# Compact 100 W servo motor

**Who needs it and why**
- Builders of small automation (feeders, pick-and-place heads, lab machines) order motor and drive from us online and fit them themselves.
- Each motor travels singly by parcel. Marked shafts and torn leads lead to returns.

**Output**
- AC servo motor with direct output: 100 W, 0.32 N m at 3000 r/min, 0.96 N m peak, 5000 r/min at most.
- Position feedback of 20 bits a turn. No holding brake.
- Shaft loads: 78.4 N across, 17 mm in front of the mounting face, and 39.2 N along, either way. Bearings last 10,000 h at rated speed under both.

**Must fit**
- Machine face: 40 mm square flange, pilot 30 h7 and 2.5 mm high, two M4 screws on one diagonal of a 46 mm circle, driven from the motor's side.
- Shaft: 8 h6, 25 mm long with 20 mm usable, 3 x 3 x 16 key, M3 thread in its end.
- Drive: 220 V class, three-phase. At rated load the motor takes no more than 110 V and 0.90 A; at peak, 2.7 A.
- Feedback: 5 V supply, RS-485.
- Plugs: four-way, 4.2 mm pitch, for power; nine-way, 4.14 mm pitch, for feedback.

**Size and mass**
- At most 115 mm behind the mounting face.
- Motors stand side by side at 45 mm pitch. Only one side may stand more than 1 mm above the flange, by up to 16 mm.
- At most 0.6 kg with leads.
- Leads at least 250 mm long.

**Environment and handling**
- Air up to 40 °C, continuous duty.
- Body IP65 to IEC 60529. The plugs sit in a dry place.
- A 50 N pull on either lead must not reach the wiring inside.
- The shaft arrives clean and unmarked.

**Volume**
- 50,000 a year.

## Design

## What the shaft and the drive ask

Rated power follows from torque and speed: 0.32 N m × 314 rad/s = 100 W. The 40 mm square is fixed, so torque has to come from a good magnetic circuit and from length.

I place the bearings 5.2 and 69 mm behind the mounting face. The side load then acts 22.2 mm ahead of the front one. The rear bearing sees 78.4 × 22.2 / 63.8 = 27 N and the front one 106 N.

## Main choices

| Question | Taken | Alternative | Why it loses |
|---|---|---|---|
| Poles | 10, on 12 wound teeth | 4 | At 0.6 T mean in the gap and 1.5 T in the back iron, 4 poles need 3.1 mm of back iron, 10 need 1.2. The difference would take a third of the 5.5 mm slot depth |
| Position sensor | Glass disc, 512 lines | Magnet on the shaft's end | One sine a turn must be divided into 1,048,576 steps; with 512 lines, each is divided into only 2048 |
| Body | Extruded tube between two shields | One casting with the flange | 1° of draft over 58 mm takes 1 mm from a wall that is 1.3 mm at the corner reliefs |
| Rear bearing | 19 mm across | 22 mm, like the front one | 22 mm doesn't pass the 19.8 mm stator bore, so the rotor couldn't go in with both bearings on |

## Torque inside a 40 mm square

The stator is 36 mm across, with a 19.8 mm bore and a 35 mm stack. Rated torque asks for a shear stress of 0.32 / (2π × 0.0099² × 0.035) = 15 kPa at the bore.

Each tooth carries 78 turns of 0.25 mm wire. Over the enamel they fill 78 × 0.066 / 8.4 = 61% of a coil side, with a 1 mm lane left for the winding needle. I estimate 0.33 N m at 0.90 A when warm, and 0.96 N m at 2.7 A. Copper loss is 3 × 0.90² × 9.7 Ω = 24 W before the wire warms.

Twenty N48SH magnets sit in two rows, 0.4 mm from the stator iron. The rows stand 3° apart, half of the 6° cogging period of 12 teeth and 10 poles. At 5000 r/min a magnet pulls outward with about 2.4 N. The 0.1 mm glass-fibre band holds all twenty at about 2 MPa, of the several hundred that such tape bears.

The stack is 0.02 mm larger than its seat. Aluminium outgrows steel by that much after 50 K, so retaining compound and a spring pin hold the stack when hot. The pin sees 0.96 / 0.018 = 53 N, and bears about 790 N in single shear.

## One diagonal mounts, the other closes

The M4 screws take two corners. These are relieved by 7.4 mm along the whole body, so that a 7 mm screw head and its key pass. Two M2.5 x 65 tie screws use the other corners, their heads sunk 0.5 mm below the mounting face. To carry 0.96 N m by friction at 0.15, each needs 0.96 / (2 × 0.15 × 0.0226) = 142 N of clamp.

## Bearings and thrust

The front 6900 bearing is fixed: its inner ring between a collar and a snap ring, its outer ring under a spring plate. The rear 698 floats against a 48 N wave spring, which outweighs the rated 39.2 N push as drawn. But each bearing may be 0.12 mm narrower, and then the spring has only 48 − 0.24 × 64 = 33 N. So the shim, now 0.3 mm for all, must be matched to the bearings before release. A harder push, as when a pulley is fitted, goes into the plate.

A forward pull adds to the spring: 87 N. The front bearing's equivalent load is 0.56 × 106 + 1.6 × 87 = 199 N. With a rating of about 2.7 kN, (2700 / 199)³ gives 2,500 million turns, or 14,000 h at 3000 r/min.

Bending is highest where the 9 mm seal land ends: 78.4 × 17.5 / 71.6 = 19 MPa. Even five times that at a groove or sharp step, 95 MPa, stays below the 250 MPa or so that C45 endures in reversed bending; peak torque adds 7 MPa of shear.

## Reading a millionth of a turn

An infrared emitter shines through the disc at a detector 0.5 mm away. The hub slides on the shaft to set that gap, and its set screw bears on a flat, which clocks it to the poles. The disc has 0.15 mm of radial play on its hub. It is centred by its track to 0.002 mm while the shaft turns in its own bearings, then bonded. That leaves 0.002 / 9.5 rad, or 0.7 minutes of arc, with one read head.

Behind the board sit the processor that divides the lines, a regulator, a line driver and a temperature sensor. Without the sensor, the drive couldn't tell a motor on a plastic bracket, which loses too little heat, from one on metal. It lies 0.6 mm from the head of a board screw, which brings it the rear shield's heat, and its reading goes out with the position. The drive must cut the current at a set limit, or when no reading comes.

## Water out, leads in

A two-lip seal runs on the 9 mm land at 2.4 m/s at top speed. Each shield has an O-ring. Flat gaskets under the cover and both lead boxes are squeezed from 1.5 to 1.15 mm, with solid feet or columns as stops.

Both leads leave on one side. Each has a ring crimped on its jacket and a grommet moulded over both; the grommet's block lies in a pocket of the box. The phases go through the housing wall by a keyed plug to a ring board, which joins the coils in star. The earth core is the longest, so it is strained last. The encoder wires have a loop, so that they are plugged in with the cover off.

## Materials and processes

At 50,000 a year, dies and moulds pay; only round pieces are turned from bar.

| Pieces | Material | Process | What it asks of the shape |
|---|---|---|---|
| Front and rear shield | A380 | Die-cast, turned, tapped | 1.5 to 4° of draft; pockets even the walls |
| Housing | 6063-T6 | Extruded, bored, milled, painted | One section throughout |
| Stator and rotor sheets | M270-35A, 0.35 mm | Stamped | Dimples lock the packs |
| Shaft | C45 | Turned, milled, hardened, ground | Steps fall away from the collar |
| Balance rings; disc hub | Brass C360; 6061-T6 | Turned | Main faces in one chucking |
| Insulators, lead boxes | PBT-GF30 V0 | Moulded | Thin walls, draft |
| Encoder cover, optics carrier | PBT-GF30 | Moulded | 1.4 and 1.2 mm walls |
| Bearing retainer, shim | Spring steel | Stamped | Flat |
| Tie screws | 23MnB4 | Cold-headed, rolled | Thread at the tip |
| Gaskets; wedges, label, overlay | NBR; PET | Die-cut | Flat |
| Ring board, encoder board | FR4 | Etched | Round outlines |
| Grommets; clamp halves; shaft cap | TPU; PA6-GF30; LDPE | Moulded | Flanks of the grommet and of the clamp's window lean 3° |

Bearings, seals, magnets, wire, code disc, emitter, detector, the encoder board's chips, key, plugs and the remaining screws are bought.

## Built from both ends

1. Wind the stator, solder its ring board, varnish it, and drop it into the housing at 120 °C. The seat grows by about 0.08 mm.
2. Build the rotor with its rear bearing on, press it into the front shield's bearing, fit the snap ring and guide this group in from the front.
3. Close with the rear shield and tie screws, then press in the shaft seal.
4. Fit the optics, set the hub, centre the disc, add the board and store the commutation offset.
5. Plug in the encoder lead and close the cover. Fit earth, phase plug and power box, then key and cap.

Boxes, leads and encoder cover come off with screws. Bearings and rotor are factory work.

## Against the brief

| Target | Verdict |
|---|---|
| 100 W, 0.32 N m at 3000 r/min | To be tested; estimate 0.33 N m warm, a margin of 3% |
| 0.96 N m peak at 2.7 A | To be tested; the estimate has no margin. If it falls short, the stack must grow into the 14.4 mm of length left |
| 110 V, 0.90 A | To be tested; with 0.35 N m before friction, 0.35 × 314 / (3 × 0.90) + 0.90 × 9.7 = 49 V a phase, about 86 V between phases with cold wire and before inductance |
| 5000 r/min | To be tested; an estimated 118 to 126 V between phases unloaded, within a 220 V class drive |
| 20 bits | Met as resolution: 512 × 2048 |
| 5 V supply, RS-485 | To be tested with the drive; the encoder board carries the regulator and the line driver |
| Direct output, no brake | Met |
| Shaft loads, 10,000 h | Met for the bearings, 14,000 h; seal and grease to be tested |
| Machine face, shaft, plugs | Met: pilot 30 h7 x 2.5 mm, two 4.5 mm holes on 46 mm; shaft 8 h6, 25 mm with 20 usable, 3 x 3 x 16 key, M3; four ways at 4.2 mm, nine at 4.14 |
| 115 mm length | Met, 100.6 mm |
| 45 mm pitch, 16 mm on one side | Met by the body, 40.2 mm with label films and 13.65 mm; to be tested for the leads, which must turn sideways in front of their boxes to stay as low |
| 0.6 kg | Met, 0.5 kg |
| Leads 250 mm | Met, about 300 mm |
| 40 °C air | To be tested; coils estimated at 100 to 120 °C, insulation good for 130 °C |
| IP65 body | To be tested |
| 50 N lead pull | To be tested |
| Shaft arrives unmarked | Cap covers shaft and key; parcel drop to be tested |
| 50,000 a year | Processes chosen for it; cycle times of winding, disc centring and encoder calibration still to be worked out |

Weak spots, none of them closed yet:
- The wire runs at 0.90 / 0.049 = 18 A/mm², so the motor depends on a metal mounting face for cooling. On a plastic bracket it can overheat at rated current and burn someone or start a fire. The temperature sensor is there for this, but it feels the rear shield and not the coils. With coils at up to 120 °C on metal and insulation good for 130 °C, the drive's limit may have only 10 K to lie in. So I release the motor only once a test on such a bracket, with thermocouples in the coils, has set this limit and proven that the drive cuts the current in time.
- Beside one corner relief, the power box's rim has only 0.8 mm of flat housing under its gasket. If the IP65 test finds a leak there, the rim must move inward.
- One read head can't cancel the disc's remaining eccentricity; the board stores a correction.
- A phase has an estimated 7 mH, for which the drive's current loop must be set.

design.py (build123d, millimetres) builds the pieces and their assembly, and ends with product, the parts list, where each made piece names the folder of its shop programs. Its other words: bodies: what moves as one, the first standing still; joins: how the copies of a body hold; joints: a tree, each at 0 in the pose drawn; flexible: thin and springy; cables: drawn only; order: each copy with the way it comes from, and how far; show: about six seconds of the product at work; stands: false if it is held, hung or bolted down; mounted: what a wall, door or bench holds; yearly: how many are made in a year; spec: the ratings, loads, sizes and flows of such a product; drives: what moves each axis; tools: tool points with their payload; tolerances: datums, sizes and fits that matter, by piece. Part 1 of 3:

FILE: design.py
"""AC servo motor, 40 mm frame: 100 W, 0.32 N m at 3000 r/min, with a 20-bit optical encoder."""

import math

from build123d import *


# Pieces on the motor's axis are drawn along z, with y up and the label toward -x.
# A size that ends in _AT is a station, measured back from the mounting face.

# Frame
FRAME = 40
LENGTH = 100.6
CORNER_R = 4
NOTCH, NOTCH_R = 7.4, 3.7  # room for the head of an M4 cap screw
EDGE_R = 0.6
LEAD_IN = 0.3
TIE_OFFSET = FRAME / 2 - CORNER_R
TIE_CORNERS = [(-1, 1), (1, -1)]
MOUNT_CORNERS = [(1, 1), (-1, -1)]
TIE_HOLES = [(u * TIE_OFFSET, v * TIE_OFFSET) for u, v in TIE_CORNERS]
TIE_D, TIE_CLEAR = 2.5, 3
TIE_LENGTH, COVER_SCREW_LENGTH = 65, 25
TIE_TAPPED, COVER_TAPPED = 5.2, 4.6  # blind from both ends of a post, so that no water passes
TIE_PITCH, TIE_THREAD, TIE_HEAD = 0.45, 10, (5, 2.1)
SMALL_D, SMALL_CLEAR, SMALL_PITCH, SMALL_HEAD = 2, 2.3, 0.4, (4, 1.6)
WASHER_T, SEALING_WASHER_T, BOX_WASHER_T, PAN_CROWN = 0.6, 0.5, 0.3, 0.55

# Flange: the 40 mm servo face, pilot 30 h7, two holes for M4 on PCD 46
FLANGE_T = 5
PILOT_D, PILOT_H = 29.99, 2.5  # the middle of h7
MOUNT_PCD, MOUNT_D, MOUNT_ANGLE = 46, 4.5, 45
FRONT_NOTCH_DEPTH = 3.2

# Shields
STOCK = 0.4
OUTER_DRAFT, CORE_DRAFT, CAST_R = 1.5, 3.5, 0.6
SPIGOT_H, SPIGOT_PLAY, SPIGOT_LEAST_PLAY = 3, 0.03, 0.005
RING_CORD, GROOVE_W, GROOVE_DEPTH, GROOVE_LAND = 1, 1.4, 0.8, 0.8
SEAL_D, SEAL_W, WEB_BORE = 16, 3, 13
FRONT_BEARING = dict(bore=10, inner=13.8, outer=22)  # 6900
REAR_BEARING = dict(bore=8, inner=11.5, outer=19)  # 698
BEARING_W, BALL_R = 6, 1.1
BEARING_NIP = 0.2  # the outer ring stands proud by more than its width tolerance of 0.12, so that the retainer springs on every ring
RETAINER_AT = FLANGE_T + SPIGOT_H
FRONT_BEARING_AT = RETAINER_AT + BEARING_NIP - BEARING_W
RELIEF_D, RELIEF_H = 19, 0.5
RETAINER_D, RETAINER_T, RETAINER_PCD = 32, 0.76, 27.4  # 22 gauge spring strip
RETAINER_ANGLES = [90, 210, 330]
RETAINER_SCREW_LENGTH, RETAINER_THREAD = 5, 4.8
FRONT_POCKET_R, FRONT_POCKET_W, FRONT_POCKET_ARC, FRONT_POCKET_DEPTH = 14.2, 3.2, 78, 5.5
REAR_SHIELD_AT, REAR_RIM_T = 63, 3.2
ENCODER_SEAT_AT = 76
REAR_BOSS_D, POST_D = 35.4, 5
REAR_BEARING_AT, FLOAT_PLAY = 66, 0.015
SEAT_GROOVE_D = 20.7  # an O-ring round the floating bearing centres it, and keeps it from creeping
SHIM_D, SHIM_BORE, SHIM_T = 18.8, 14.4, 0.3
WAVE_T, WAVE_FITTED, WAVE_FREE, WAVES = 0.3, 1.4, 2.15, 3  # 64 N/mm, so 48 N of preload: more than the rated thrust
REAR_FLOOR_AT = REAR_BEARING_AT + BEARING_W + SHIM_T + WAVE_FITTED
CARRIER_PILOT_D, CARRIER_PEG_HOLE, CARRIER_PEG_DEPTH = 14, 2, 2
REAR_POCKET_R, REAR_POCKET_W, REAR_POCKET_ARC, REAR_POCKET_DEPTH = 13.8, 4.6, 54, 13
ENCODER_SCREW_R, ENCODER_SCREW_LENGTH, ENCODER_THREAD = 13.8, 16, 4.6
ENCODER_SCREWS = [(ENCODER_SCREW_R, 0), (-ENCODER_SCREW_R, 0)]

# Housing
HOUSING_L = REAR_SHIELD_AT - FLANGE_T
FRONT_BORE, STATOR_SEAT, REAR_BORE = 35.6, 36, 36.1
WINDOW_W, WINDOW_L, WINDOW_R = 3.7, 10.2, 1.25  # guides the phase plug into its socket
SPRING_PIN_D, SPRING_PIN_L, SPRING_PIN_AT, SPRING_PIN_TIP = 1.5, 4, 44, 16.9  # under the power box; it clocks the stator
EARTH_X, EARTH_AT, EARTH_SCREW_LENGTH = -8.4, 39.8, 4  # on a spot that is kept free of paint
LUG_T, LUG_D, LUG_BARREL_D, LUG_BARREL_FROM, LUG_L, LUG_TURN = 0.8, 5, 3, 3.6, 7.2, 15
BOX_THREAD = 3.5

# Stator: 12 teeth, neighbours wound in opposite senses, four coils a phase, in star
TEETH, FIRST_TOOTH = 12, -15
SLOT_ANGLE = 360 / TEETH
TOOTH_ANGLES = [FIRST_TOOTH + k * SLOT_ANGLE for k in range(TEETH)]
SLOT_ANGLES = [k * SLOT_ANGLE for k in range(TEETH)]
SHEET_T, SHEETS = 0.35, 100
STACK_AT, STACK_L = 15, SHEETS * SHEET_T
STATOR_D, STATOR_BORE = STATOR_SEAT + 0.02, 19.8  # a light shrink fit; retaining compound and the spring pin hold it when hot
TOOTH_W, TOOTH_ROOT = 2.1, 11
SLOT_MOUTH, SLOT_NECK, SLOT_FLOOR, SLOT_R = 1.6, 10.6, 16.5, 0.9
DIMPLE_D, DIMPLE_H, DIMPLE_GRIP = 0.9, 0.2, 0.02  # half-sheared pegs, by which the die locks the sheets into a pack
KEYED_TOOTH, STATOR_NOTCH_W, NOTCH_FOOT_R, TOOTH_BACK_R = 75, 1.6, 0.2, 16.9
STATOR_DIMPLES = [KEYED_TOOTH + a for a in (-60, 60, 180)]
INSULATOR_PEGS, INSULATOR_PEG_HOLE, INSULATOR_PEG_L = [KEYED_TOOTH + a for a in (-120, 120)], 1, 1.5
DIAMOND_W, DIAMOND_T, DIAMOND_R = 0.96, 0.82, 0.38  # the second peg only clocks, and takes up 0.1 each way in the pegs' distance

# Slot insulation: one film lines each slot from lip to lip and a wedge shuts its mouth, so that 1.5 of creepage
# or a solid barrier lies between wire and iron everywhere
INSULATOR_D, INSULATOR_BORE, INSULATOR_T = 35.2, 20.1, 1.5
RIM_BORE, FRONT_RIM_H, RIM_H, RIM_TAPER, CHEEK_D, CHEEK_H = 33.4, 3.6, 4.2, 0.05, 22.5, 3.2
GUARD_D, GUARD_H = 35.7, 6.8
FRONT_GATE_ROOM, REAR_GATE_ROOM, GATE_FLAT_W = 0.45, 0.6, 5.8  # each insulator is gated on a flat, so that the scar stays clear of the housing's bore
FRONT_GATE_FLAT, REAR_GATE_FLAT = FRONT_BORE / 2 - FRONT_GATE_ROOM, STATOR_SEAT / 2 - REAR_GATE_ROOM
LINER_T, LINER_L, LINER_FROM, LINER_FOLD_R = 0.125, STACK_L + 2 * INSULATOR_T, 10, 0.15
WEDGE_T, WEDGE_W, WEDGE_FROM = 0.25, 3.2, 11.02

# Winding: 78 turns of 0.25, 0.29 over the enamel, fill 61% of a coil side of 8.4 mm2. A phase has 9.7 ohm,
# and the warm motor gives 0.33 N m at the shaft at 0.90 A, and 0.96 N m at 2.7 A
TURNS, WIRE_D, ENAMEL_D = 78, 0.25, 0.29
COIL_FROM, COIL_TO, COIL_BUILD, COIL_OUTER_BUILD, NEEDLE_LANE = 11.3, 16.1, 2, 1.7, 1
# Two neighbours are wound in one run, from pin to pin. The top slot has no pin, and two runs end on the bottom one.
PIN_D, PIN_L, PIN_R, PIN_FOOT, PIN_BOSS_D, PIN_BOSS_H = 0.6, 4, 15.85, 2.3, 2.2, 3.4
PIN_ANGLES = [a for a in SLOT_ANGLES if a != 90]
RING_BOARD_D, RING_BOARD_BORE, RING_BOARD_T, PIN_HOLE = 33.9, 20.6, 1, 0.9
RING_BOARD_AT = STACK_AT + STACK_L + RIM_H
PHASE_SOCKET_W, PHASE_SOCKET_L, PHASE_SOCKET_H, PHASE_SOCKET_Y, PHASE_PITCH = 10.6, 5.6, 3.9, 13.4, 3
PHASE_PLUG_W, PHASE_PLUG_T, PHASE_PLUG_PROUD = 9.2, 2.9, 2
WINDOW_AT = RING_BOARD_AT + RING_BOARD_T + PHASE_SOCKET_H / 2

SHAFT_D, SHAFT_OUT, SHAFT_USABLE = 7.995, 25, 20  # the middle of h6
KEY_W, KEY_L, KEY_ANGLE = 3, 16, 250
KEYWAY_W, KEYWAY_DEPTH = 2.98, 1.8  # P9
END_THREAD_D, END_THREAD_L = 3, 8
SEAL_LAND_D, COLLAR_D, CORE_SEAT_D, NECK_D, STUB_D = 9, 12, 10.02, 9.8, 5.99
JOURNAL_OVER, JOURNAL_AT = 0.005, 0.5  # k5
NECK_BREAK = 0.1  # the neck's end face reaches past the largest corner of the rear bearing's ring (ISO 582)
SNAP_GROOVE_D, SNAP_GROOVE_W, SNAP_RING_W, SNAP_RING_T = 9.5, 0.9, 1, 0.8  # the ring takes a push on the shaft
CORE_GROOVE_W, CORE_GROOVE_FLOOR, CORE_GROOVE_AT = 2, 4.35, 13.5  # for the key in the core's bore
SHAFT_END_AT, CENTRE_HOLE_D, STUB_FLAT, STUB_FLAT_AT = 85, 2.5, 2.6, 78  # the flat clocks the disc's hub to the poles

# Rotor: 10 poles on two like packs. The front one is turned over on its key, which sets the rows half a cogging period apart
POLES, ROW_SKEW, PACK_SHEETS, PACK_L = 10, 3, SHEETS // 2, STACK_L / 2
CORE_D, CORE_BORE, RIB_W, RIB_H = 15, 10, 0.5, 0.4
CORE_KEY_W, CORE_KEY_TIP, ROTOR_DIMPLE_R, ROTOR_DIMPLES = 1.96, 4.45, 6.3, [60, 180, 300]
ROTOR_D, MAGNET_W, MAGNET_EDGE, MAGNET_L = 19, 4, 2, 17.3
BAND_T, BALANCE_T = 0.1, 2
BALANCE_BOSS_D, BALANCE_BOSS_H = 11.4, 0.3  # the ring bears on the core alone, and leaves each row of magnets 0.5 of end play
COLLAR_END_AT = STACK_AT - BALANCE_T
CORE_SEAT_END_AT = STACK_AT + STACK_L + BALANCE_T + 1

# Encoder: 512 lines of 0.117 pitch, each divided into 2048. Their shadow stays sharp to 1.5 from the disc
LINES, OPTICAL_GAP, ENCODER_TURN = 512, 0.5, 180
BOARD_AT, BOARD_D, BOARD_T, BOARD_HOLE = 87, 33, 1.2, 2.2
DETECTOR_W, DETECTOR_H = 4, 1.2
DISC_D, DISC_BORE, DISC_T, TRACK_R = 22, 8, 1, 9.5
DISC_AT = BOARD_AT - DETECTOR_H - OPTICAL_GAP - DISC_T
HUB_AT, HUB_D, HUB_BORE, HUB_SCREW_AT, HUB_SCREW_LENGTH = 77.9, 12, 6, 80.8, 3  # the hub slides 0.6 each way to set the gap
HUB_PILOT_D = 7.7  # leaves the disc room to be centred by its track
CARRIER_WALL, CARRIER_BOSS_D, CARRIER_SPIGOT_H, HOLDER_H, KEY_NOTCH_W = 1.2, 4.4, 1.6, 6, 3
CARRIER_FLOOR_R, CARRIER_BOSS_R = CARRIER_WALL / 2, 0.7  # round the cup's floor, and where its bosses meet the wall
BOARD_PEG_D, BOARD_PEG_HOLE, BOARD_PEG_R, BOARD_PEG_ANGLES = 1.5, 1.55, 14.7, [35, 205]
EMITTER_D, EMITTER_FLANGE_D, EMITTER_H = 3, 3.8, 5.2
LEAD_W, LEAD_PITCH, LEAD_R, LEAD_HOLE = 0.45, 2.54, 14, 0.9
SOCKET_W, SOCKET_L, SOCKET_H, SOCKET_Y, SOCKET_PITCH, PLUG_GRIP = 9.5, 4.1, 4.3, 9.4, 1.25, 0.04
# Chips behind the board, (length, width, height) over their leads; the TVS array, resistors and capacitors aren't drawn. The sensor lies beside a board screw, which brings it the rear shield's heat
PROCESSOR, LINE_DRIVER, REGULATOR, SENSOR = (5, 5, 0.9), (4.9, 6, 1.75), (2.9, 2.8, 1.45), (2.4, 2.9, 1.1)
LINE_DRIVER_PLACE, REGULATOR_PLACE, SENSOR_PLACE = (-7, 0), (-6, -6.5), (10, 0)

# Encoder cover
GASKET_T, GASKET_FITTED = 1.5, 1.15  # the cover's columns and the boxes' feet stop the squeeze
COVER_AT = REAR_SHIELD_AT + REAR_RIM_T + GASKET_FITTED
COVER_L = LENGTH - COVER_AT
COVER_WALL, COVER_DRAFT = 1.4, 0.5
COVER_INSIDE_R, COVER_EAR_R = COVER_WALL / 2, 1.1
REAR_NOTCH_AT = 96.5
PAD_W, PAD_L, PAD_TOP, PAD_T = 30, 16, 21.3, 2
COLUMN_W, BOSS_RIB_W, BOSS_RIB_FOOT = 6.6, 4.2, 14.8
PAD_WINDOW_W, PAD_WINDOW_L = 13, 8  # the lead plug is threaded through it before the cover goes on
TAPPING_D, TAPPING_PILOT, TAPPING_DEPTH, TAPPING_LENGTH = 2.2, 1.75, 5.6, 14

# Cable boxes: drawn with x along the motor and z up
BOX_WALL, BOX_HOLE, BOX_COLUMN_W, BOX_FOOT_W = 1.3, 2.5, 6.2, 4
BOX_DRAFT, BOX_R = 1.5, 0.8
SHUT_OFF_DRAFT = 3  # the flanks of the cable slots and of the clamp's window, where the mould's halves shut on each other
POWER_BOX_AT, POWER_BOX_L, POWER_BOX_W, POWER_BOX_H, POWER_BOX_BACK = 47.8, 25.6, 25, 11.5, 7
POWER_SCREW_AT, POWER_SCREW_Y, POWER_SCREW_LENGTH = 50, 10.2, 12
POWER_NOTCH_L, POWER_NOTCH_W, POWER_NOTCH_FLOOR = 7.4, 5, 7.7
ENCODER_BOX_AT, ENCODER_BOX_L, ENCODER_BOX_W, ENCODER_BOX_H = 91.7, 13, 28, 11.2
ENCODER_BOX_SCREWS = [(3.6, -10.5), (-3.6, 10.5)]  # a little inward of the corners, for a full boss in the cover
ENCODER_NOTCH, ENCODER_NOTCH_FLOOR, ENCODER_CABLE_Y = 2.6, 7.9, -7.8
CABLE_D, CABLE_H, CORE_WIRE_D, SIGNAL_WIRE_D = 6, 6.1, 1.9, 0.8
GROMMET_W, GROMMET_LIP, GROMMET_LIP_T, GROMMET_LIP_LEAN = 8, 0.6, 0.9, 1
CLAMP_GRIP = 0.3  # into the jacket, a side
# Each lead is anchored against pull, push and twist: a ring is crimped on its jacket, the grommet is moulded over
# both, and the grommet's block lies in a pocket of the box
CRIMP_AF, CRIMP_BORE, CRIMP_L, CRIMP_IN = 6.3, 5.2, 3, 2.2
ANCHOR_IN, ANCHOR_H, JACKET_IN = 5.9, 9.9, 6.1
POCKET_WALL, POCKET_FOOT, POCKET_PLAY = 1.3, 2.6, 0.05
POWER_BOX_Z = FRAME + GASKET_FITTED
ENCODER_BOX_Z = FRAME / 2 + PAD_TOP + GASKET_FITTED

# Label and shipping cap
FILM_T = 0.1
LABEL_AT, LABEL_L, LABEL_H, LABEL_Z, LABEL_R = 42, 41, 23.5, 20.7, 1.5
OVERLAY_L, OVERLAY_H, OVERLAY_Z = 46, 27.5, 21.8
CAP_D, CAP_TIP, CAP_END_T, CAP_RIDGE_W, CAP_RIDGE_R = 10.2, 27, 1.6, 5.2, 7.7
CAP_FLANGE_D, CAP_FLANGE_AT, CAP_RIM_H, CAP_WALL = 18.6, -3, 1.8, 1
CAP_GRIP_D, CAP_GRIP_L = 7.8, 5  # the soft wall stretches over the shaft

# Plugs: Mini-Fit Jr 4-way and Mini-Universal 9-way, drawn along z with the latch toward y
PLUG_PITCH = {2: 4.2, 3: 4.14}  # by the number of rows
TOWER_W, TOWER_L, PLUG_BODY_L, PLUG_RIM_T, PLUG_RIM = 3.7, 9, 10.6, 1.2, 0.9
CAVITY_D, CONTACT_L, CONTACT_FROM = 2.8, 14, 4
CLAMP_W, CLAMP_L, CLAMP_LOW, CLAMP_HIGH, CLAMP_BAR_L, CLAMP_RAMP_L = 22, 17, 6, 8.6, 7, 4
CLAMP_WALL, CLAMP_SCREW_X, CLAMP_SCREW_Z, CLAMP_SEAT, CLAMP_SCREW_LENGTH = 1.5, 7.2, 3.5, 4.1, 10
NUT_AF, NUT_T = 4, 1.6

MOTOR = Pos(0, 0, FRAME / 2) * Location(Plane.YZ)
POWER_PLUG = Location((186, 34, 31), (-2, 62, -164))
CLAMP = Location((78, -4, 82), (-67, 48, -158))
ENCODER_PLUG = CLAMP * Pos(0, 0, CLAMP_L - CLAMP_WALL - PLUG_RIM_T)


def polar(radius, angle):
    return radius * math.cos(math.radians(angle)), radius * math.sin(math.radians(angle))


def slope(angle):
    return math.tan(math.radians(angle))


def level(z):
    return Plane.XY.offset(z)


def station(at, turn=0, x=0, y=0):
    """The place of a piece on the motor's axis, or beside it."""
    return MOTOR * Pos(x, y, at) * Rot(0, 0, turn)


def in_encoder(at, x=0, y=0):
    """The place of a piece of the encoder, whose socket is at the bottom."""
    return station(at, ENCODER_TURN) * Pos(x, y)


def half_section(*points):
    """(radius, z) corners of a round piece."""
    with BuildSketch(Plane.XZ) as section:
        Polygon(*points, align=None)
    return section.sketch


def discs(z, diameter, centres=((0, 0),), bore=0):
    with BuildSketch(level(z)) as sketch:
        with Locations(*centres):
            Circle(diameter / 2)
            if bore:
                Circle(bore / 2, mode=Mode.SUBTRACT)
    return sketch.sketch


def pads(z, length, width, radius, centres=((0, 0),)):
    with BuildSketch(level(z)) as sketch:
        with Locations(*centres):
            RectangleRounded(length, width, radius)
    return sketch.sketch


def drafted(sketch, depth, angle, end_r=0):
    """Prisms on a sketch's faces, which narrow by the draft angle toward their far ends; end_r rounds those."""
    prisms = []
    for face in sketch.faces():
        way = face.normal_at() * depth
        prism = Solid.extrude(face, way)
        sides = [side for side in prism.faces() if abs(side.normal_at().dot(way.normalized())) < 0.5]
        prism = prism.draft(sides, Plane(face.center(), z_dir=way), angle)
        prisms.append(prism.fillet(end_r, prism.faces().sort_by(Axis(face.center(), way))[-1].edges()) if end_r else prism)
    return prisms


def corner_notches(z, corners, size=NOTCH, radius=NOTCH_R):
    return pads(z, 2 * size, 2 * size, radius, [(u * FRAME / 2, v * FRAME / 2) for u, v in corners])


def frame_outline(z=0, inset=0, ear_r=EDGE_R):
    """The body's section: round at the tie screws, relieved behind the mounting holes."""
    with BuildSketch(level(z)) as outline:
        RectangleRounded(FRAME - 2 * inset, FRAME - 2 * inset, CORNER_R - inset)
        add(corner_notches(0, MOUNT_CORNERS, NOTCH + inset, NOTCH_R + inset), mode=Mode.SUBTRACT)
        ears = [v for v in outline.vertices() if v.X * v.Y > 0 and math.isclose(abs(v.X) + abs(v.Y), FRAME - NOTCH - 2 * inset, abs_tol=0.01)]
        fillet(ears, ear_r)
    return outline.sketch


def arc_pockets(z, radius, width, arc, angles):
    with BuildSketch(level(z)) as sketch:
        for angle in angles:
            with BuildLine(mode=Mode.PRIVATE) as line:
                CenterArc((0, 0), radius, angle - arc / 2, arc)
            SlotArc(line.line.edge(), width)
    return sketch.sketch


def spigot_profile(bore, root, way):
    """A spigot with its O-ring groove, from its root to its chamfered end."""
    r, floor = (bore - SPIGOT_PLAY) / 2, bore / 2 - GROOVE_DEPTH
    steps = [(r, 0), (r, GROOVE_LAND), (floor, GROOVE_LAND), (floor, GROOVE_LAND + GROOVE_W), (r, GROOVE_LAND + GROOVE_W), (r, SPIGOT_H - LEAD_IN), (r - LEAD_IN, SPIGOT_H)]
    return [(radius, root + way * z) for radius, z in steps]


# ---------------------------------------------------------------- frame

def front_shield_casting():
    back, face, nose = FLANGE_T + SPIGOT_H + STOCK, -STOCK, -PILOT_H - STOCK
    with BuildPart() as casting:
        add(drafted(pads(FLANGE_T + STOCK, FRAME, FRAME, NOTCH_R), -FLANGE_T - 2 * STOCK, OUTER_DRAFT))
        add(drafted(corner_notches(face, TIE_CORNERS, NOTCH + 0.1), FRONT_NOTCH_DEPTH + STOCK, 2, CAST_R), mode=Mode.SUBTRACT)
        add(drafted(discs(face, PILOT_D + 3 * STOCK), -PILOT_H, CORE_DRAFT))
        add(drafted(discs(FLANGE_T + STOCK, FRONT_BORE + 3 * STOCK), SPIGOT_H, CORE_DRAFT))
        add(drafted(discs(nose, SEAL_D - 1.5 * STOCK), SEAL_W, CORE_DRAFT, CAST_R), mode=Mode.SUBTRACT)
        add(drafted(discs(back, FRONT_BEARING["outer"] - 1.5 * STOCK), -BEARING_W, CORE_DRAFT, CAST_R), mode=Mode.SUBTRACT)
        add(drafted(discs(back - BEARING_W, WEB_BORE - 1.5 * STOCK), -SEAL_W, CORE_DRAFT), mode=Mode.SUBTRACT)
        pockets = arc_pockets(back, FRONT_POCKET_R, FRONT_POCKET_W, FRONT_POCKET_ARC, [a + 60 for a in RETAINER_ANGLES])
        add(drafted(pockets, -FRONT_POCKET_DEPTH - STOCK, 4, CAST_R), mode=Mode.SUBTRACT)
    return casting.part


def make_front_shield():
    seat, seal, back = FRONT_BEARING["outer"] / 2, SEAL_D / 2, FLANGE_T + SPIGOT_H
    turned = half_section(
        (seal + LEAD_IN, -PILOT_H), (PILOT_D / 2 - LEAD_IN, -PILOT_H), (PILOT_D / 2, -PILOT_H + LEAD_IN), (PILOT_D / 2, 0), (FRAME, 0), (FRAME, FLANGE_T),
        *spigot_profile(FRONT_BORE, FLANGE_T, 1), (seat + LEAD_IN, back), (seat, back - LEAD_IN), (seat, FRONT_BEARING_AT),
        (RELIEF_D / 2, FRONT_BEARING_AT), (RELIEF_D / 2, FRONT_BEARING_AT - RELIEF_H), (WEB_BORE / 2, FRONT_BEARING_AT - RELIEF_H),
        (WEB_BORE / 2, SEAL_W - PILOT_H), (seal, SEAL_W - PILOT_H), (seal, -PILOT_H + LEAD_IN))
    with BuildPart() as shield:
        add(front_shield_casting())
        revolve(turned, Axis.Z, mode=Mode.INTERSECT)
        extrude(discs(0, MOUNT_D, [polar(MOUNT_PCD / 2, MOUNT_ANGLE + a) for a in (0, 180)]), FLANGE_T, mode=Mode.SUBTRACT)
        extrude(discs(0, TIE_CLEAR, TIE_HOLES), FLANGE_T, mode=Mode.SUBTRACT)
        extrude(discs(back, SMALL_D, [polar(RETAINER_PCD / 2, a) for a in RETAINER_ANGLES]), -RETAINER_THREAD, mode=Mode.SUBTRACT)
    return shield.part


def housing_bore():
    """(radius, z) from the rear end: register, stator seat, shoulder, front register."""
    shoulder, seat_end = STACK_AT - FLANGE_T, STACK_AT + STACK_L + 1 - FLANGE_T
    rear, seat, front = REAR_BORE / 2, STATOR_SEAT / 2, FRONT_BORE / 2
    return [(rear + LEAD_IN, HOUSING_L), (rear, HOUSING_L - 2 * LEAD_IN), (rear, seat_end + 1), (seat, seat_end), (seat, shoulder),
            (front, shoulder), (front, 2 * LEAD_IN), (front + LEAD_IN, 0)]


SPRING_PIN_X = polar(STATOR_SEAT / 2, KEYED_TOOTH)[0]


def make_housing():
    top = Plane(origin=(0, FRAME / 2, -FLANGE_T), x_dir=(1, 0, 0), z_dir=(0, -1, 0))
    with BuildPart() as housing:
        extrude(frame_outline(), HOUSING_L)
        revolve(half_section((0, 0), (0, HOUSING_L), *housing_bore()), Axis.Z, mode=Mode.SUBTRACT)
        extrude(discs(0, TIE_CLEAR, TIE_HOLES), HOUSING_L, mode=Mode.SUBTRACT)
        with BuildSketch(top):
            with Locations((0, WINDOW_AT)):
                RectangleRounded(WINDOW_L, WINDOW_W, WINDOW_R)
            with Locations((SPRING_PIN_X, SPRING_PIN_AT)):
                Circle(SPRING_PIN_D / 2)
            with Locations((EARTH_X, EARTH_AT)):
                Circle(TIE_D / 2)
        extrude(amount=FRAME / 4, mode=Mode.SUBTRACT)
        with BuildSketch(top):
            with Locations((POWER_SCREW_Y, POWER_SCREW_AT), (-POWER_SCREW_Y, POWER_SCREW_AT)):
                Circle(SMALL_D / 2)
        extrude(amount=BOX_THREAD, mode=Mode.SUBTRACT)
    return housing.part


def rear_boss_outline(z, play=0):
    """The encoder seat, with a post for each tie screw."""
    with BuildSketch(level(z)) as outline:
        Circle(REAR_BOSS_D / 2 + play)
        SlotCenterToCenter(math.dist(*TIE_HOLES), POST_D + 2 * play, rotation=-45)
        fillet([v for v in outline.vertices() if math.hypot(v.X, v.Y) < REAR_BOSS_D / 2 + 1], 1.5 - play)
    return outline.sketch


def rear_shield_casting():
    face, nose, seat = -STOCK, -SPIGOT_H - STOCK, ENCODER_SEAT_AT - REAR_SHIELD_AT + STOCK
    floor = REAR_FLOOR_AT - REAR_SHIELD_AT - STOCK
    with BuildPart() as casting:
        add(drafted(frame_outline(face), REAR_RIM_T + STOCK, OUTER_DRAFT))
        add(drafted(rear_boss_outline(REAR_RIM_T), seat - REAR_RIM_T, OUTER_DRAFT))
        add(drafted(discs(face, REAR_BORE + 3 * STOCK), -SPIGOT_H, CORE_DRAFT))
        add(drafted(discs(nose, REAR_BEARING["outer"] - STOCK), floor - nose, 2.5, CAST_R), mode=Mode.SUBTRACT)
        add(drafted(discs(floor, CARRIER_PILOT_D - 1.5 * STOCK), seat - floor, CORE_DRAFT), mode=Mode.SUBTRACT)
        pockets = arc_pockets(nose, REAR_POCKET_R, REAR_POCKET_W, REAR_POCKET_ARC, [48, 132, 228, 312])
        add(drafted(pockets, REAR_POCKET_DEPTH + STOCK, 3, CAST_R), mode=Mode.SUBTRACT)
    return casting.part


def rear_shield_bore():
    """(radius, z) from the motor side: mouth, bearing seat, floor, pilot for the optics carrier."""
    seat, pilot = (REAR_BEARING["outer"] + FLOAT_PLAY) / 2, CARRIER_PILOT_D / 2
    floor, back = REAR_FLOOR_AT - REAR_SHIELD_AT, ENCODER_SEAT_AT - REAR_SHIELD_AT
    return [(seat + LEAD_IN, -SPIGOT_H), (seat, -SPIGOT_H + 3 * LEAD_IN), (seat, floor), (pilot, floor), (pilot, back - LEAD_IN), (pilot + LEAD_IN, back)]


SEAT_GROOVE_AT = REAR_BEARING_AT + BEARING_W / 2
CARRIER_PEG = (0, ENCODER_SCREW_R)
CARRIER_PEG_SEAT = polar(ENCODER_SCREW_R, 90 + ENCODER_TURN)


def make_rear_shield():
    back = ENCODER_SEAT_AT - REAR_SHIELD_AT
    with BuildPart() as shield:
        add(rear_shield_casting())
        revolve(half_section(*rear_shield_bore(), (FRAME, back), (FRAME, 0), *spigot_profile(REAR_BORE, 0, -1)), Axis.Z, mode=Mode.INTERSECT)
        extrude(discs(0, TIE_D, TIE_HOLES), TIE_TAPPED, mode=Mode.SUBTRACT)
        extrude(discs(back, TIE_D, TIE_HOLES), -COVER_TAPPED, mode=Mode.SUBTRACT)
        extrude(discs(back, SMALL_D, ENCODER_SCREWS), -ENCODER_THREAD, mode=Mode.SUBTRACT)
        extrude(discs(back, CARRIER_PEG_HOLE, [CARRIER_PEG_SEAT]), -CARRIER_PEG_DEPTH, mode=Mode.SUBTRACT)
        extrude(discs(SEAT_GROOVE_AT - REAR_SHIELD_AT, SEAT_GROOVE_D), GROOVE_W / 2, both=True, mode=Mode.SUBTRACT)
    return shield.part


def make_bearing_retainer():
    """Drawn flat, into the outer ring that it presses on: its screws dish it by the nip, until its rim bears on the shield."""
    with BuildPart() as plate:
        extrude(discs(0, RETAINER_D, bore=RELIEF_D), RETAINER_T)
        extrude(discs(0, SMALL_CLEAR, [polar(RETAINER_PCD / 2, a) for a in RETAINER_ANGLES]), RETAINER_T, mode=Mode.SUBTRACT)
    return plate.part


def make_ring(outer, bore, height):
    with BuildPart() as ring:
        extrude(discs(0, outer, bore=bore), height)
    return ring.part


def make_shim():
    return make_ring(SHIM_D, SHIM_BORE, SHIM_T)


def make_wave_spring():
    """Gap-type wave spring, drawn at its free height into what it presses on."""
    rise, mean, width = (WAVE_FREE - WAVE_T) / 2, (SHIM_D + SHIM_BORE) / 4, (SHIM_D - SHIM_BORE) / 2 - 0.2
    with BuildPart() as spring:
        for angle in range(5, 360, 10):
            centre = (*polar(mean, angle), rise * math.sin(math.radians(WAVES * angle)))
            with BuildSketch(Plane(origin=centre, x_dir=(*polar(1, angle), 0), z_dir=(*polar(1, angle + 90), 0))):
                Rectangle(width, WAVE_T)
        loft()
    return spring.part


def make_outer_ring(bearing):
    with BuildPart() as ring:
        extrude(discs(0, bearing["outer"], bore=bearing["inner"] + 0.06), BEARING_W)
        chamfer(ring.edges().filter_by(GeomType.CIRCLE).group_by(Edge.radius)[-1], LEAD_IN)
        with Locations((0, 0, BEARING_W / 2)):
            Torus(bearing["inner"] / 2 - 0.5, BALL_R + 0.03, mode=Mode.SUBTRACT)
    return ring.part


def make_inner_ring(bearing):
    """With its row of balls as one bead, which runs in the outer ring's groove."""
    with BuildPart() as ring:
        extrude(discs(0, bearing["inner"], bore=bearing["bore"]), BEARING_W)
        chamfer(ring.edges().filter_by(GeomType.CIRCLE).group_by(Edge.radius)[0], LEAD_IN)
        with Locations((0, 0, BEARING_W / 2)):
            Torus(bearing["inner"] / 2 - 0.5, BALL_R)
    return ring.part


def make_shaft_seal():
    """From its closed back. The sprung main lip and the open side face the load, a second lip the bearing; both are drawn as moulded, inside their land."""
    r, land = SEAL_D / 2 + 0.1, SEAL_LAND_D / 2
    case = [(land + 0.9, 0), (r - LEAD_IN, 0), (r, LEAD_IN), (r, SEAL_W), (r - 1.2, SEAL_W), (r - 1.2, 1), (land + 1.25, 1)]
    main_lip = [(land + 1.05, SEAL_W - 0.2), (land + 0.35, SEAL_W - 0.2), (land - 0.15, SEAL_W - 0.8), (land + 0.45, 1.2)]
    second_lip = [(land + 0.45, 1), (land - 0.1, 0.6), (land - 0.1, 0.45), (land + 0.6, 0.5)]
    with BuildPart() as seal:
        revolve(half_section(*case, *main_lip, *second_lip), Axis.Z)
        with Locations((0, 0, SEAL_W - 0.9)):
            Torus(land + 1.3, 0.4)
    return seal.part


def make_snap_ring():
    with BuildPart() as ring:
        extrude(discs(0, SNAP_GROOVE_D + 2 * SNAP_RING_W, bore=SNAP_GROOVE_D), SNAP_RING_T)
        with Locations((SNAP_GROOVE_D / 2, 0)):
            Box(4 * SNAP_RING_W, SNAP_RING_W, 4 * SNAP_RING_T, mode=Mode.SUBTRACT)
    return ring.part


def make_spring_pin():
    with BuildPart() as pin:
        extrude(discs(0, SPRING_PIN_D + 0.03), SPRING_PIN_L)
        chamfer(pin.edges().filter_by(GeomType.CIRCLE), 0.15)
        extrude(discs(0, SPRING_PIN_D - 0.6), SPRING_PIN_L, mode=Mode.SUBTRACT)
    return pin.part


def make_o_ring(bore):
    with BuildPart() as ring:
        Torus((bore + RING_CORD) / 2, RING_CORD / 2)
    return ring.part


# ---------------------------------------------------------------- stator

def tooth_side(x):
    """Half the slot's width at x along the slot's middle."""
    return x * slope(SLOT_ANGLE / 2) - TOOTH_W / 2 / math.cos(math.radians(SLOT_ANGLE / 2))


def slot_corners(mouth=STATOR_BORE / 2 - 0.6):
    """One slot along x, from its mouth; (x, y) or (x, y, radius)."""
    side = [(mouth, SLOT_MOUTH / 2), (SLOT_NECK, SLOT_MOUTH / 2), (TOOTH_ROOT, tooth_side(TOOTH_ROOT)), (SLOT_FLOOR, tooth_side(SLOT_FLOOR), SLOT_R)]
    return [(x, -y, *r) for x, y, *r in side] + side[::-1]


def slotted_ring(outer, bore, z=0):
    with BuildSketch() as slot:
        Polygon(*[corner[:2] for corner in slot_corners()], align=None)
        fillet(slot.vertices().group_by(Axis.X)[-1], SLOT_R)
    with BuildSketch(level(z)) as ring:
        Circle(outer / 2)
        Circle(bore / 2, mode=Mode.SUBTRACT)
        with PolarLocations(0, TEETH):
            add(slot.sketch, mode=Mode.SUBTRACT)
    return ring.sketch


def behind_teeth(angles):
    return [polar(TOOTH_BACK_R, angle) for angle in angles]


def stator_notch(play=0):
    """The way of the spring pin, along the back of one tooth."""
    return pads(0, STATOR_NOTCH_W + 2 * play, SPRING_PIN_L, NOTCH_FOOT_R, [(SPRING_PIN_X, SPRING_PIN_TIP - 0.1 + SPRING_PIN_L / 2)])


def interlocked(outline, dimples):
    """A sheet with a pit below and a peg above at each dimple."""
    with BuildPart() as sheet:
        extrude(outline, SHEET_T)
        extrude(discs(0, DIMPLE_D, dimples), DIMPLE_H, mode=Mode.SUBTRACT)
        extrude(discs(SHEET_T, DIMPLE_D + DIMPLE_GRIP, dimples), DIMPLE_H)
    return sheet.part


def make_stator_lamination():
    with BuildSketch() as outline:
        add(slotted_ring(STATOR_D, STATOR_BORE))
        add(stator_notch(), mode=Mode.SUBTRACT)
        add(discs(0, INSULATOR_PEG_HOLE, behind_teeth(INSULATOR_PEGS)), mode=Mode.SUBTRACT)
    return interlocked(outline.sketch, behind_teeth(STATOR_DIMPLES))


def insulator_pegs():
    """A round peg, and a diamond peg that is slim along the line between the two."""
    first, second = behind_teeth(INSULATOR_PEGS)
    along, across = DIAMOND_T / 2 - DIAMOND_R, DIAMOND_W / 2 - DIAMOND_R
    with BuildSketch() as pegs:
        with Locations(Location(second, sum(INSULATOR_PEGS) / 2 + 90)):
            Polygon((along, 0), (0, across), (-along, 0), (0, -across), align=None)
        offset(amount=DIAMOND_R)
        with Locations(first):
            Circle(INSULATOR_PEG_HOLE / 2 - 0.02)
    return pegs.sketch


def insulator(diameter, way, flat, turn, *rim):
    """Covers an end of the stack, on two pegs; each coil lies between a cheek and the rim, whose top has these corners. It rises from the stack along way.
    Behind the slot at turn, the rim runs straight past the gate's flat."""
    def section(*corners):
        return half_section(*[(r, way * z) for r, z in corners])

    top = rim[-1][1]
    foot, crest = (flat, INSULATOR_T), (flat - RIM_TAPER, top)
    straight = section((SLOT_FLOOR, INSULATOR_T), foot, crest, (SLOT_FLOOR + RIM_TAPER, top))
    relief = section((flat, 0), (diameter, 0), (diameter, top), crest, foot)
    with BuildPart() as end:
        extrude(slotted_ring(diameter, INSULATOR_BORE), way * INSULATOR_T)
        extrude(slotted_ring(CHEEK_D, INSULATOR_BORE, way * INSULATOR_T), way * (CHEEK_H - INSULATOR_T))
        revolve(section((RIM_BORE / 2, INSULATOR_T), (diameter / 2, INSULATOR_T), *rim), Axis.Z)
        extrude(straight.rotate(Axis.Z, turn), GATE_FLAT_W / 2, both=True)
        extrude(relief.rotate(Axis.Z, turn), GATE_FLAT_W, both=True, mode=Mode.SUBTRACT)
        add(drafted(insulator_pegs(), -way * INSULATOR_PEG_L, 0.5, LEAD_IN))
    return end.part


def make_end_insulator():
    """At the front; its notch is the lead-in for the spring pin."""
    with BuildPart() as end:
        add(insulator(INSULATOR_D, -1, FRONT_GATE_FLAT, 0, (INSULATOR_D / 2 - RIM_TAPER, FRONT_RIM_H), (RIM_BORE / 2 + RIM_TAPER, FRONT_RIM_H)))
        extrude(stator_notch(0.4), -FRONT_RIM_H, mode=Mode.SUBTRACT)
    return end.part


def make_pin_insulator():
    """At the rear. Its bosses are moulded round the terminal pins, and stop the liners. The connection board lies on its rim,
    inside a guard that walls the pins off from the housing and is open only at the socket."""
    reach, seat = RIM_BORE / 2 + 0.3 - PIN_R, RING_BOARD_D / 2 + 0.05
    with BuildSketch(level(INSULATOR_T)) as bosses:
        for angle in PIN_ANGLES:
            with Locations(Rot(0, 0, angle) * Pos(PIN_R, 0)):
                Circle(PIN_BOSS_D / 2)
                Rectangle(reach, PIN_BOSS_D, align=(Align.MIN, Align.CENTER))
    with BuildPart() as end:
        add(insulator(GUARD_D, 1, REAR_GATE_FLAT, 90, (GUARD_D / 2 - RIM_TAPER, GUARD_H), (seat, GUARD_H), (seat, RIM_H), (RIM_BORE / 2 + RIM_TAPER, RIM_H)))
        extrude(pads(RIM_H, PHASE_SOCKET_W + 2 * LEAD_IN, PHASE_SOCKET_L, 0.3, [(0, seat)]), GUARD_H, mode=Mode.SUBTRACT)
        extrude(bosses.sketch, PIN_BOSS_H - INSULATOR_T)
        extrude(discs(PIN_FOOT, PIN_D, PINS), PIN_L, mode=Mode.SUBTRACT)
        extrude(discs(0, DIMPLE_D + 0.1, behind_teeth(STATOR_DIMPLES)), DIMPLE_H + 0.1, mode=Mode.SUBTRACT)
    return end.part


def liner_path():
    """The liner's face on the iron, from one lip round the slot to the other."""
    with BuildLine() as path:
        Polyline(*[corner[:2] for corner in slot_corners(LINER_FROM)])
        for x, radius in ((SLOT_NECK, LINER_FOLD_R), (TOOTH_ROOT, LINER_FOLD_R + LINER_T), (SLOT_FLOOR, SLOT_R)):
            for corner in path.vertices().filter_by_position(Axis.X, x - 0.001, x + 0.001):
                fillet(path.vertices().sort_by_distance(corner)[0], radius)
    return path.wire()


def make_slot_liner():
    """Film, as the slot inserter creases, cuts and pushes it in; centred on the stack."""
    with BuildPart() as liner:
        with BuildSketch():
            with BuildLine():
                offset(liner_path(), LINER_T, side=Side.LEFT)
            make_face()
        extrude(amount=LINER_L / 2, both=True)
    return liner.part


def make_slot_wedge():
    with BuildPart() as wedge:
        extrude(pads(0, WEDGE_W, LINER_L, 0.5), WEDGE_T)
    return wedge.part


def make_coil():
    """The winding of one tooth along x, centred on the stack. It leaves the needle's lane free, thins beside the pins' bosses, and follows the slot's round corner."""
    width, lean = TOOTH_W + 2 * LINER_T, slope(SLOT_ANGLE / 2)
    lane = NEEDLE_LANE / 2 / math.cos(math.radians(SLOT_ANGLE / 2))
    full = (width / 2 + COIL_BUILD + lane) / lean
    with BuildPart() as coil:
        for x, build in ((COIL_FROM, COIL_FROM * lean - lane - width / 2), (full, COIL_BUILD), (COIL_TO, COIL_OUTER_BUILD)):
            with BuildSketch(Plane.YZ.offset(x)):
                RectangleRounded(width + 2 * build, LINER_L + 2 * build, build)
        loft(ruled=True)
        with BuildSketch():
            tooth = [(0, width / 2), (COIL_TO - 0.4, width / 2), (COIL_TO, width / 2 + 0.16)]
            Polygon(*[(x, -y) for x, y in tooth], *tooth[::-1], align=None)
        extrude(amount=LINER_L / 2, both=True, mode=Mode.SUBTRACT)
    return coil.part


PINS = [polar(PIN_R, angle) for angle in PIN_ANGLES]


def make_terminal_pin():
    with BuildPart() as pin:
        extrude(discs(0, PIN_D), PIN_L)
        chamfer(pin.edges().sort_by(Axis.Z)[-1], 0.2)
    return pin.part


def make_connection_board():
    with BuildPart() as board:
        extrude(discs(0, RING_BOARD_D, bore=RING_BOARD_BORE), RING_BOARD_T)
        extrude(discs(0, PIN_HOLE, PINS), RING_BOARD_T, mode=Mode.SUBTRACT)
    return board.part


def phase_plug_outline(y, grip=0):
    """The section of the three-way plug across its way in, keyed by a groove."""
    with BuildSketch(Plane.XZ.offset(-y)) as outline:
        with Locations((0, PHASE_SOCKET_H / 2)):
            RectangleRounded(PHASE_PLUG_W + grip, PHASE_PLUG_T + grip, 0.5)
        with Locations((PHASE_PITCH / 2, (PHASE_SOCKET_H + PHASE_PLUG_T) / 2)):
            Rectangle(0.8, 1.2, mode=Mode.SUBTRACT)
    return outline.sketch


def make_phase_socket():
    with BuildPart() as socket:
        Box(PHASE_SOCKET_W, PHASE_SOCKET_L, PHASE_SOCKET_H, align=(Align.CENTER, Align.CENTER, Align.MIN))
        extrude(phase_plug_outline(PHASE_SOCKET_L / 2), PHASE_SOCKET_L - 1, mode=Mode.SUBTRACT)
    return socket.part


def make_phase_plug():
    """It reaches through the housing's wall, so that fingers hold it and no core touches metal."""
    top, nose = FRAME / 2 + PHASE_PLUG_PROUD - PHASE_SOCKET_Y, 1 - PHASE_SOCKET_L / 2
    with BuildPart() as plug:
        extrude(phase_plug_outline(top, PLUG_GRIP), top - nose)
        chamfer(plug.faces().sort_by(Axis.Y)[0].edges(), LEAD_IN)
        with BuildSketch(Plane.XZ.offset(-top)):
            with Locations((0, PHASE_SOCKET_H / 2)), GridLocations(PHASE_PITCH, 0, 3, 1):
                Circle(CORE_WIRE_D / 2 + 0.05)
        extrude(amount=4, mode=Mode.SUBTRACT)
    return plug.part


# ---------------------------------------------------------------- rotor

# (diameter, from, to) of each step of the shaft, whose origin is on the mounting face
SHAFT_STEPS = [
    (SHAFT_D, -SHAFT_OUT, SHAFT_USABLE - SHAFT_OUT),
    (SEAL_LAND_D, SHAFT_USABLE - SHAFT_OUT, JOURNAL_AT),
    (FRONT_BEARING["bore"] + JOURNAL_OVER, JOURNAL_AT, FRONT_BEARING_AT + BEARING_W),
    (COLLAR_D, FRONT_BEARING_AT + BEARING_W, COLLAR_END_AT),
    (CORE_SEAT_D, COLLAR_END_AT, CORE_SEAT_END_AT),
    (NECK_D, CORE_SEAT_END_AT, REAR_BEARING_AT),
    (REAR_BEARING["bore"] + JOURNAL_OVER, REAR_BEARING_AT, REAR_BEARING_AT + BEARING_W + RELIEF_H),
    (STUB_D, REAR_BEARING_AT + BEARING_W + RELIEF_H, SHAFT_END_AT),
]


def shaft_profile(steps):
    """(radius, z) along the shaft, with a lead-in on every edge that a piece is pushed over."""
    points, sizes = [], [0, *(d for d, _, _ in steps), 0]
    for (d, start, end), before, after in zip(steps, sizes, sizes[2:]):
        r, front, rear = d / 2, min(LEAD_IN, (d - before) / 2), min(NECK_BREAK if d == NECK_D else LEAD_IN, (d - after) / 2)
        points += [(r - front, start), (r, start + LEAD_IN)] if front > 0 else [(r, start)]
        points += [(r, end - LEAD_IN), (r - rear, end)] if rear > 0 else [(r, end)]
    return [p for p, q in zip(points, [(0, 0), *points]) if math.dist(p, q) > 0.001]


def key_outline(width):
    """DIN 6885 form AB, on the keyway's floor: square at the shaft's tip, round at the other end."""
    with BuildSketch(Plane.YZ.offset(SHAFT_D / 2 - KEYWAY_DEPTH)) as outline:
        with Locations((0, -SHAFT_OUT)):
            SlotOverall(2 * KEY_L, width, rotation=90)
            Rectangle(2 * KEY_W, 2 * KEY_L, align=(Align.CENTER, Align.MAX), mode=Mode.SUBTRACT)
    return outline.sketch


def make_shaft():
    with BuildPart() as shaft:
        revolve(half_section((0, -SHAFT_OUT), *shaft_profile(SHAFT_STEPS), (0, SHAFT_END_AT)), Axis.Z)
        extrude(key_outline(KEYWAY_W), KEY_W, mode=Mode.SUBTRACT)
        extrude(discs(-SHAFT_OUT, END_THREAD_D), END_THREAD_L, mode=Mode.SUBTRACT)
        revolve(half_section((0, SHAFT_END_AT), (CENTRE_HOLE_D / 2, SHAFT_END_AT), (0, SHAFT_END_AT - CENTRE_HOLE_D / 2 / slope(30))), Axis.Z, mode=Mode.SUBTRACT)
        extrude(discs(FRONT_BEARING_AT, COLLAR_D, bore=SNAP_GROOVE_D), -SNAP_GROOVE_W, mode=Mode.SUBTRACT)
        with BuildSketch(Plane.YZ.offset(CORE_GROOVE_FLOOR)):
            with Locations((0, REAR_BEARING_AT)):
                SlotOverall(2 * (REAR_BEARING_AT - CORE_GROOVE_AT), CORE_GROOVE_W, rotation=90)
        extrude(amount=CORE_GROOVE_W, mode=Mode.SUBTRACT)
        with Locations((STUB_FLAT, 0, STUB_FLAT_AT)):
            Box(STUB_D, STUB_D, SHAFT_END_AT - STUB_FLAT_AT, align=(Align.MIN, Align.CENTER, Align.MIN), mode=Mode.SUBTRACT)
    return shaft.part


def make_key():
    with BuildPart() as key:
        extrude(key_outline(KEY_W), KEY_W)
    return key.part

def make_rotor_lamination():
    """Its key lies along x, half the rows' skew off the middle of a pole."""
    with BuildSketch() as outline:
        Circle(CORE_D / 2)
        with PolarLocations(CORE_D / 2, POLES, 180 / POLES + ROW_SKEW / 2):
            Rectangle(2 * RIB_H, RIB_W)
        Circle(CORE_BORE / 2, mode=Mode.SUBTRACT)
        with Locations((CORE_KEY_TIP, 0)):
            Rectangle(1, CORE_KEY_W, align=(Align.MIN, Align.CENTER))
    return interlocked(outline.sketch, [polar(ROTOR_DIMPLE_R, angle) for angle in ROTOR_DIMPLES])


def make_magnet():
    foot = math.sqrt((CORE_D / 2) ** 2 - (MAGNET_W / 2) ** 2)
    with BuildPart() as magnet:
        with BuildSketch():
            with BuildLine():
                inner = ThreePointArc((foot, -MAGNET_W / 2), (CORE_D / 2, 0), (foot, MAGNET_W / 2))
                crown = ThreePointArc((foot + MAGNET_EDGE, -MAGNET_W / 2), (ROTOR_D / 2, 0), (foot + MAGNET_EDGE, MAGNET_W / 2))
                Line(inner @ 0, crown @ 0)
                Line(inner @ 1, crown @ 1)
            make_face()
        extrude(amount=MAGNET_L)
    return magnet.part


def make_balance_ring():
    """From the face that bears on the core."""
    bore, boss, r = CORE_BORE / 2, BALANCE_BOSS_D / 2, ROTOR_D / 2
    with BuildPart() as ring:
        revolve(half_section((bore + LEAD_IN, 0), (boss, 0), (boss, BALANCE_BOSS_H), (r, BALANCE_BOSS_H), (r, BALANCE_T), (bore, BALANCE_T), (bore, LEAD_IN)), Axis.Z)
    return ring.part


def make_shipping_cap():
    """Drawn from the mounting face, like the shaft, with its ridge over the key."""
    tip, floor, back = -CAP_TIP, CAP_END_T - CAP_TIP, CAP_FLANGE_AT
    r, rim, web, step = CAP_D / 2, CAP_FLANGE_D / 2, CAP_FLANGE_AT - CAP_WALL, SHAFT_USABLE - SHAFT_OUT
    grip, mouth = CAP_GRIP_D / 2, SEAL_LAND_D / 2 + 0.2
    with BuildPart() as cap:
        revolve(half_section((0, tip), (r - 0.1, tip), (r + 0.1, web - 2.5), (r + 1.1, web), (rim - CAP_WALL, web), (rim - CAP_WALL + 0.1, back - CAP_RIM_H),
                             (rim - 0.1, back - CAP_RIM_H), (rim, back), (0, back)), Axis.Z)
        add(drafted(pads(web, CAP_RIDGE_R + 0.2, CAP_RIDGE_W + 0.4, 2, [(CAP_RIDGE_R / 2 + 0.1, 0)]), tip - web, 0.6))
        fillet(cap.faces().sort_by(Axis.Z)[0].outer_wire().edges(), 0.8)
        revolve(half_section((0, floor), (grip, floor), (grip, floor + CAP_GRIP_L), (grip + 0.2, step - 1), (mouth, step - 0.2), (mouth + 0.1, back), (0, back)),
                Axis.Z, mode=Mode.SUBTRACT)
        add(drafted(pads(back, CAP_RIDGE_R - CAP_WALL + 0.2, KEY_W + 0.6, 0.9, [((CAP_RIDGE_R - CAP_WALL) / 2 + 0.1, 0)]), floor - back, 0.6), mode=Mode.SUBTRACT)
        add(drafted(discs(tip, 2), 0.3, 30), mode=Mode.SUBTRACT)
    return cap.part


# ---------------------------------------------------------------- encoder

def make_disc_hub():
    """Slides on the shaft's stub; its set screw, along x, bears on the flat."""
    seat, top = DISC_AT - HUB_AT, DISC_AT + DISC_T - HUB_AT
    bore, r, pilot = HUB_BORE / 2, HUB_D / 2, HUB_PILOT_D / 2
    with BuildPart() as hub:
        revolve(half_section((bore + LEAD_IN, 0), (r, 0), (r, seat), (pilot, seat), (pilot, top - LEAD_IN), (pilot - LEAD_IN, top), (bore, top), (bore, LEAD_IN)), Axis.Z)
        with BuildSketch(Plane.YZ):
            with Locations((0, HUB_SCREW_AT - HUB_AT)):
                Circle(TIE_D / 2)
        extrude(amount=HUB_D, mode=Mode.SUBTRACT)
    return hub.part


BOARD_PEGS = [polar(BOARD_PEG_R, angle) for angle in BOARD_PEG_ANGLES]


def in_ring(edges, inner, outer):
    """The edges whose middles lie between two radii."""
    return [edge for edge in edges if inner < math.hypot((edge @ 0.5).X, (edge @ 0.5).Y) < outer]


def make_optics_carrier():
    """A cup round the disc, on a pilot and a peg: it holds the emitter and carries the board on two pegs. A key reaches the hub's screw through its notch."""
    height, r, spigot = BOARD_AT - ENCODER_SEAT_AT, BOARD_D / 2, CARRIER_PILOT_D / 2 - 0.03
    hole = spigot - CARRIER_WALL
    with BuildPart() as carrier:
        revolve(half_section((hole, -CARRIER_SPIGOT_H), (spigot - LEAD_IN, -CARRIER_SPIGOT_H), (spigot, LEAD_IN - CARRIER_SPIGOT_H), (spigot, 0), (r, 0),
                             (r - 0.16, height), (r - CARRIER_WALL + 0.14, height), (r - CARRIER_WALL, CARRIER_WALL), (hole + 0.05, CARRIER_WALL)), Axis.Z)
        bosses = pads(CARRIER_WALL, CARRIER_BOSS_D + 0.2, CARRIER_BOSS_D, 1.6, ENCODER_SCREWS)
        add(drafted(bosses, height - CARRIER_WALL, 0.8))
        add(drafted(discs(CARRIER_WALL, 2 * BOARD_PEG_D, BOARD_PEGS), height - CARRIER_WALL, 0.6))
        fillet(in_ring(carrier.edges().filter_by_position(Axis.Z, 2 * CARRIER_WALL, height - 1), BOARD_PEG_R, r - CARRIER_WALL / 2), CARRIER_BOSS_R)
        fillet(in_ring(carrier.edges().filter_by_position(Axis.Z, CARRIER_WALL / 2, 2 * CARRIER_WALL), spigot, r), CARRIER_FLOOR_R)
        add(drafted(discs(CARRIER_WALL, EMITTER_FLANGE_D + 2.2, [(0, -TRACK_R)]), HOLDER_H - CARRIER_WALL, 1))
        add(drafted(discs(HOLDER_H, EMITTER_FLANGE_D + 0.2, [(0, -TRACK_R)]), CARRIER_WALL - HOLDER_H, 0.6), mode=Mode.SUBTRACT)
        add(drafted(pads(HOLDER_H, LEAD_PITCH + 0.7, EMITTER_FLANGE_D, 0.3, [(0, -TRACK_R - EMITTER_FLANGE_D / 2)]), CARRIER_WALL - HOLDER_H, 0.6), mode=Mode.SUBTRACT)
        add(drafted(discs(height, SMALL_CLEAR + 0.1, ENCODER_SCREWS), -height, 0.6), mode=Mode.SUBTRACT)
        add(drafted(discs(height, BOARD_PEG_D, BOARD_PEGS), BOARD_T + LEAD_IN, 0.6, LEAD_IN))
        add(drafted(discs(0, CARRIER_PEG_HOLE - 0.04, [CARRIER_PEG]), -CARRIER_SPIGOT_H + 0.1, 0.6, LEAD_IN))
        notch = pads(height, 4 * CARRIER_WALL, KEY_NOTCH_W, 0.3, [(r - CARRIER_WALL / 2, 0)]).rotate(Axis.Z, KEY_ANGLE - ENCODER_TURN)
        add(drafted(notch, HUB_SCREW_AT - KEY_NOTCH_W / 2 - BOARD_AT, 1), mode=Mode.SUBTRACT)
    return carrier.part


def make_emitter():
    """3 mm infrared lamp; its leads are formed to pass outside the disc into the board."""
    reach, rise = LEAD_R - TRACK_R, BOARD_AT + BOARD_T + 0.8 - ENCODER_SEAT_AT - CARRIER_WALL
    with BuildPart() as lamp:
        extrude(discs(1, EMITTER_D), EMITTER_H)
        fillet(lamp.edges().sort_by(Axis.Z)[-1], EMITTER_D / 2 - 0.1)
        extrude(discs(1, EMITTER_FLANGE_D), 1)
        for x in (-LEAD_PITCH / 2, LEAD_PITCH / 2):
            with Locations((x, 0, 0)):
                Box(LEAD_W, LEAD_W, 1, align=(Align.CENTER, Align.CENTER, Align.MIN))
                Box(LEAD_W, reach, LEAD_W, align=(Align.CENTER, Align.MAX, Align.MIN))
            with Locations((x, -reach, 0)):
                Box(LEAD_W, LEAD_W, rise, align=(Align.CENTER, Align.CENTER, Align.MIN))
    return lamp.part


def make_encoder_board():
    with BuildPart() as board:
        extrude(discs(0, BOARD_D), BOARD_T)
        extrude(discs(0, BOARD_HOLE, ENCODER_SCREWS), BOARD_T, mode=Mode.SUBTRACT)
        extrude(discs(0, BOARD_PEG_HOLE, BOARD_PEGS), BOARD_T, mode=Mode.SUBTRACT)
        extrude(discs(0, LEAD_HOLE, [(way * LEAD_PITCH / 2, -LEAD_R) for way in (-1, 1)]), BOARD_T, mode=Mode.SUBTRACT)
    return board.part


def make_detector():
    with BuildPart() as chip:
        extrude(pads(0, DETECTOR_W, DETECTOR_W, 0.1), -DETECTOR_H)
        extrude(pads(-DETECTOR_H, DETECTOR_W - 1.2, DETECTOR_W - 1.6, 0.1), 0.1, mode=Mode.SUBTRACT)
    return chip.part


def make_chip(length, width, height):
    """A plain block over body and leads."""
    with BuildPart() as chip:
        extrude(pads(0, length, width, 0.1), height)
    return chip.part


def lead_plug_outline(y, grip=0):
    """The keyed section of the five-way plug, across its way in."""
    with BuildSketch(Plane.XZ.offset(-y)) as outline:
        with Locations((0, 1.9)):
            Rectangle(SOCKET_W - 2 + grip, 2.4 + grip)
        with Locations((0, 3.3)):
            Rectangle(3.6, 0.8)
    return outline.sketch
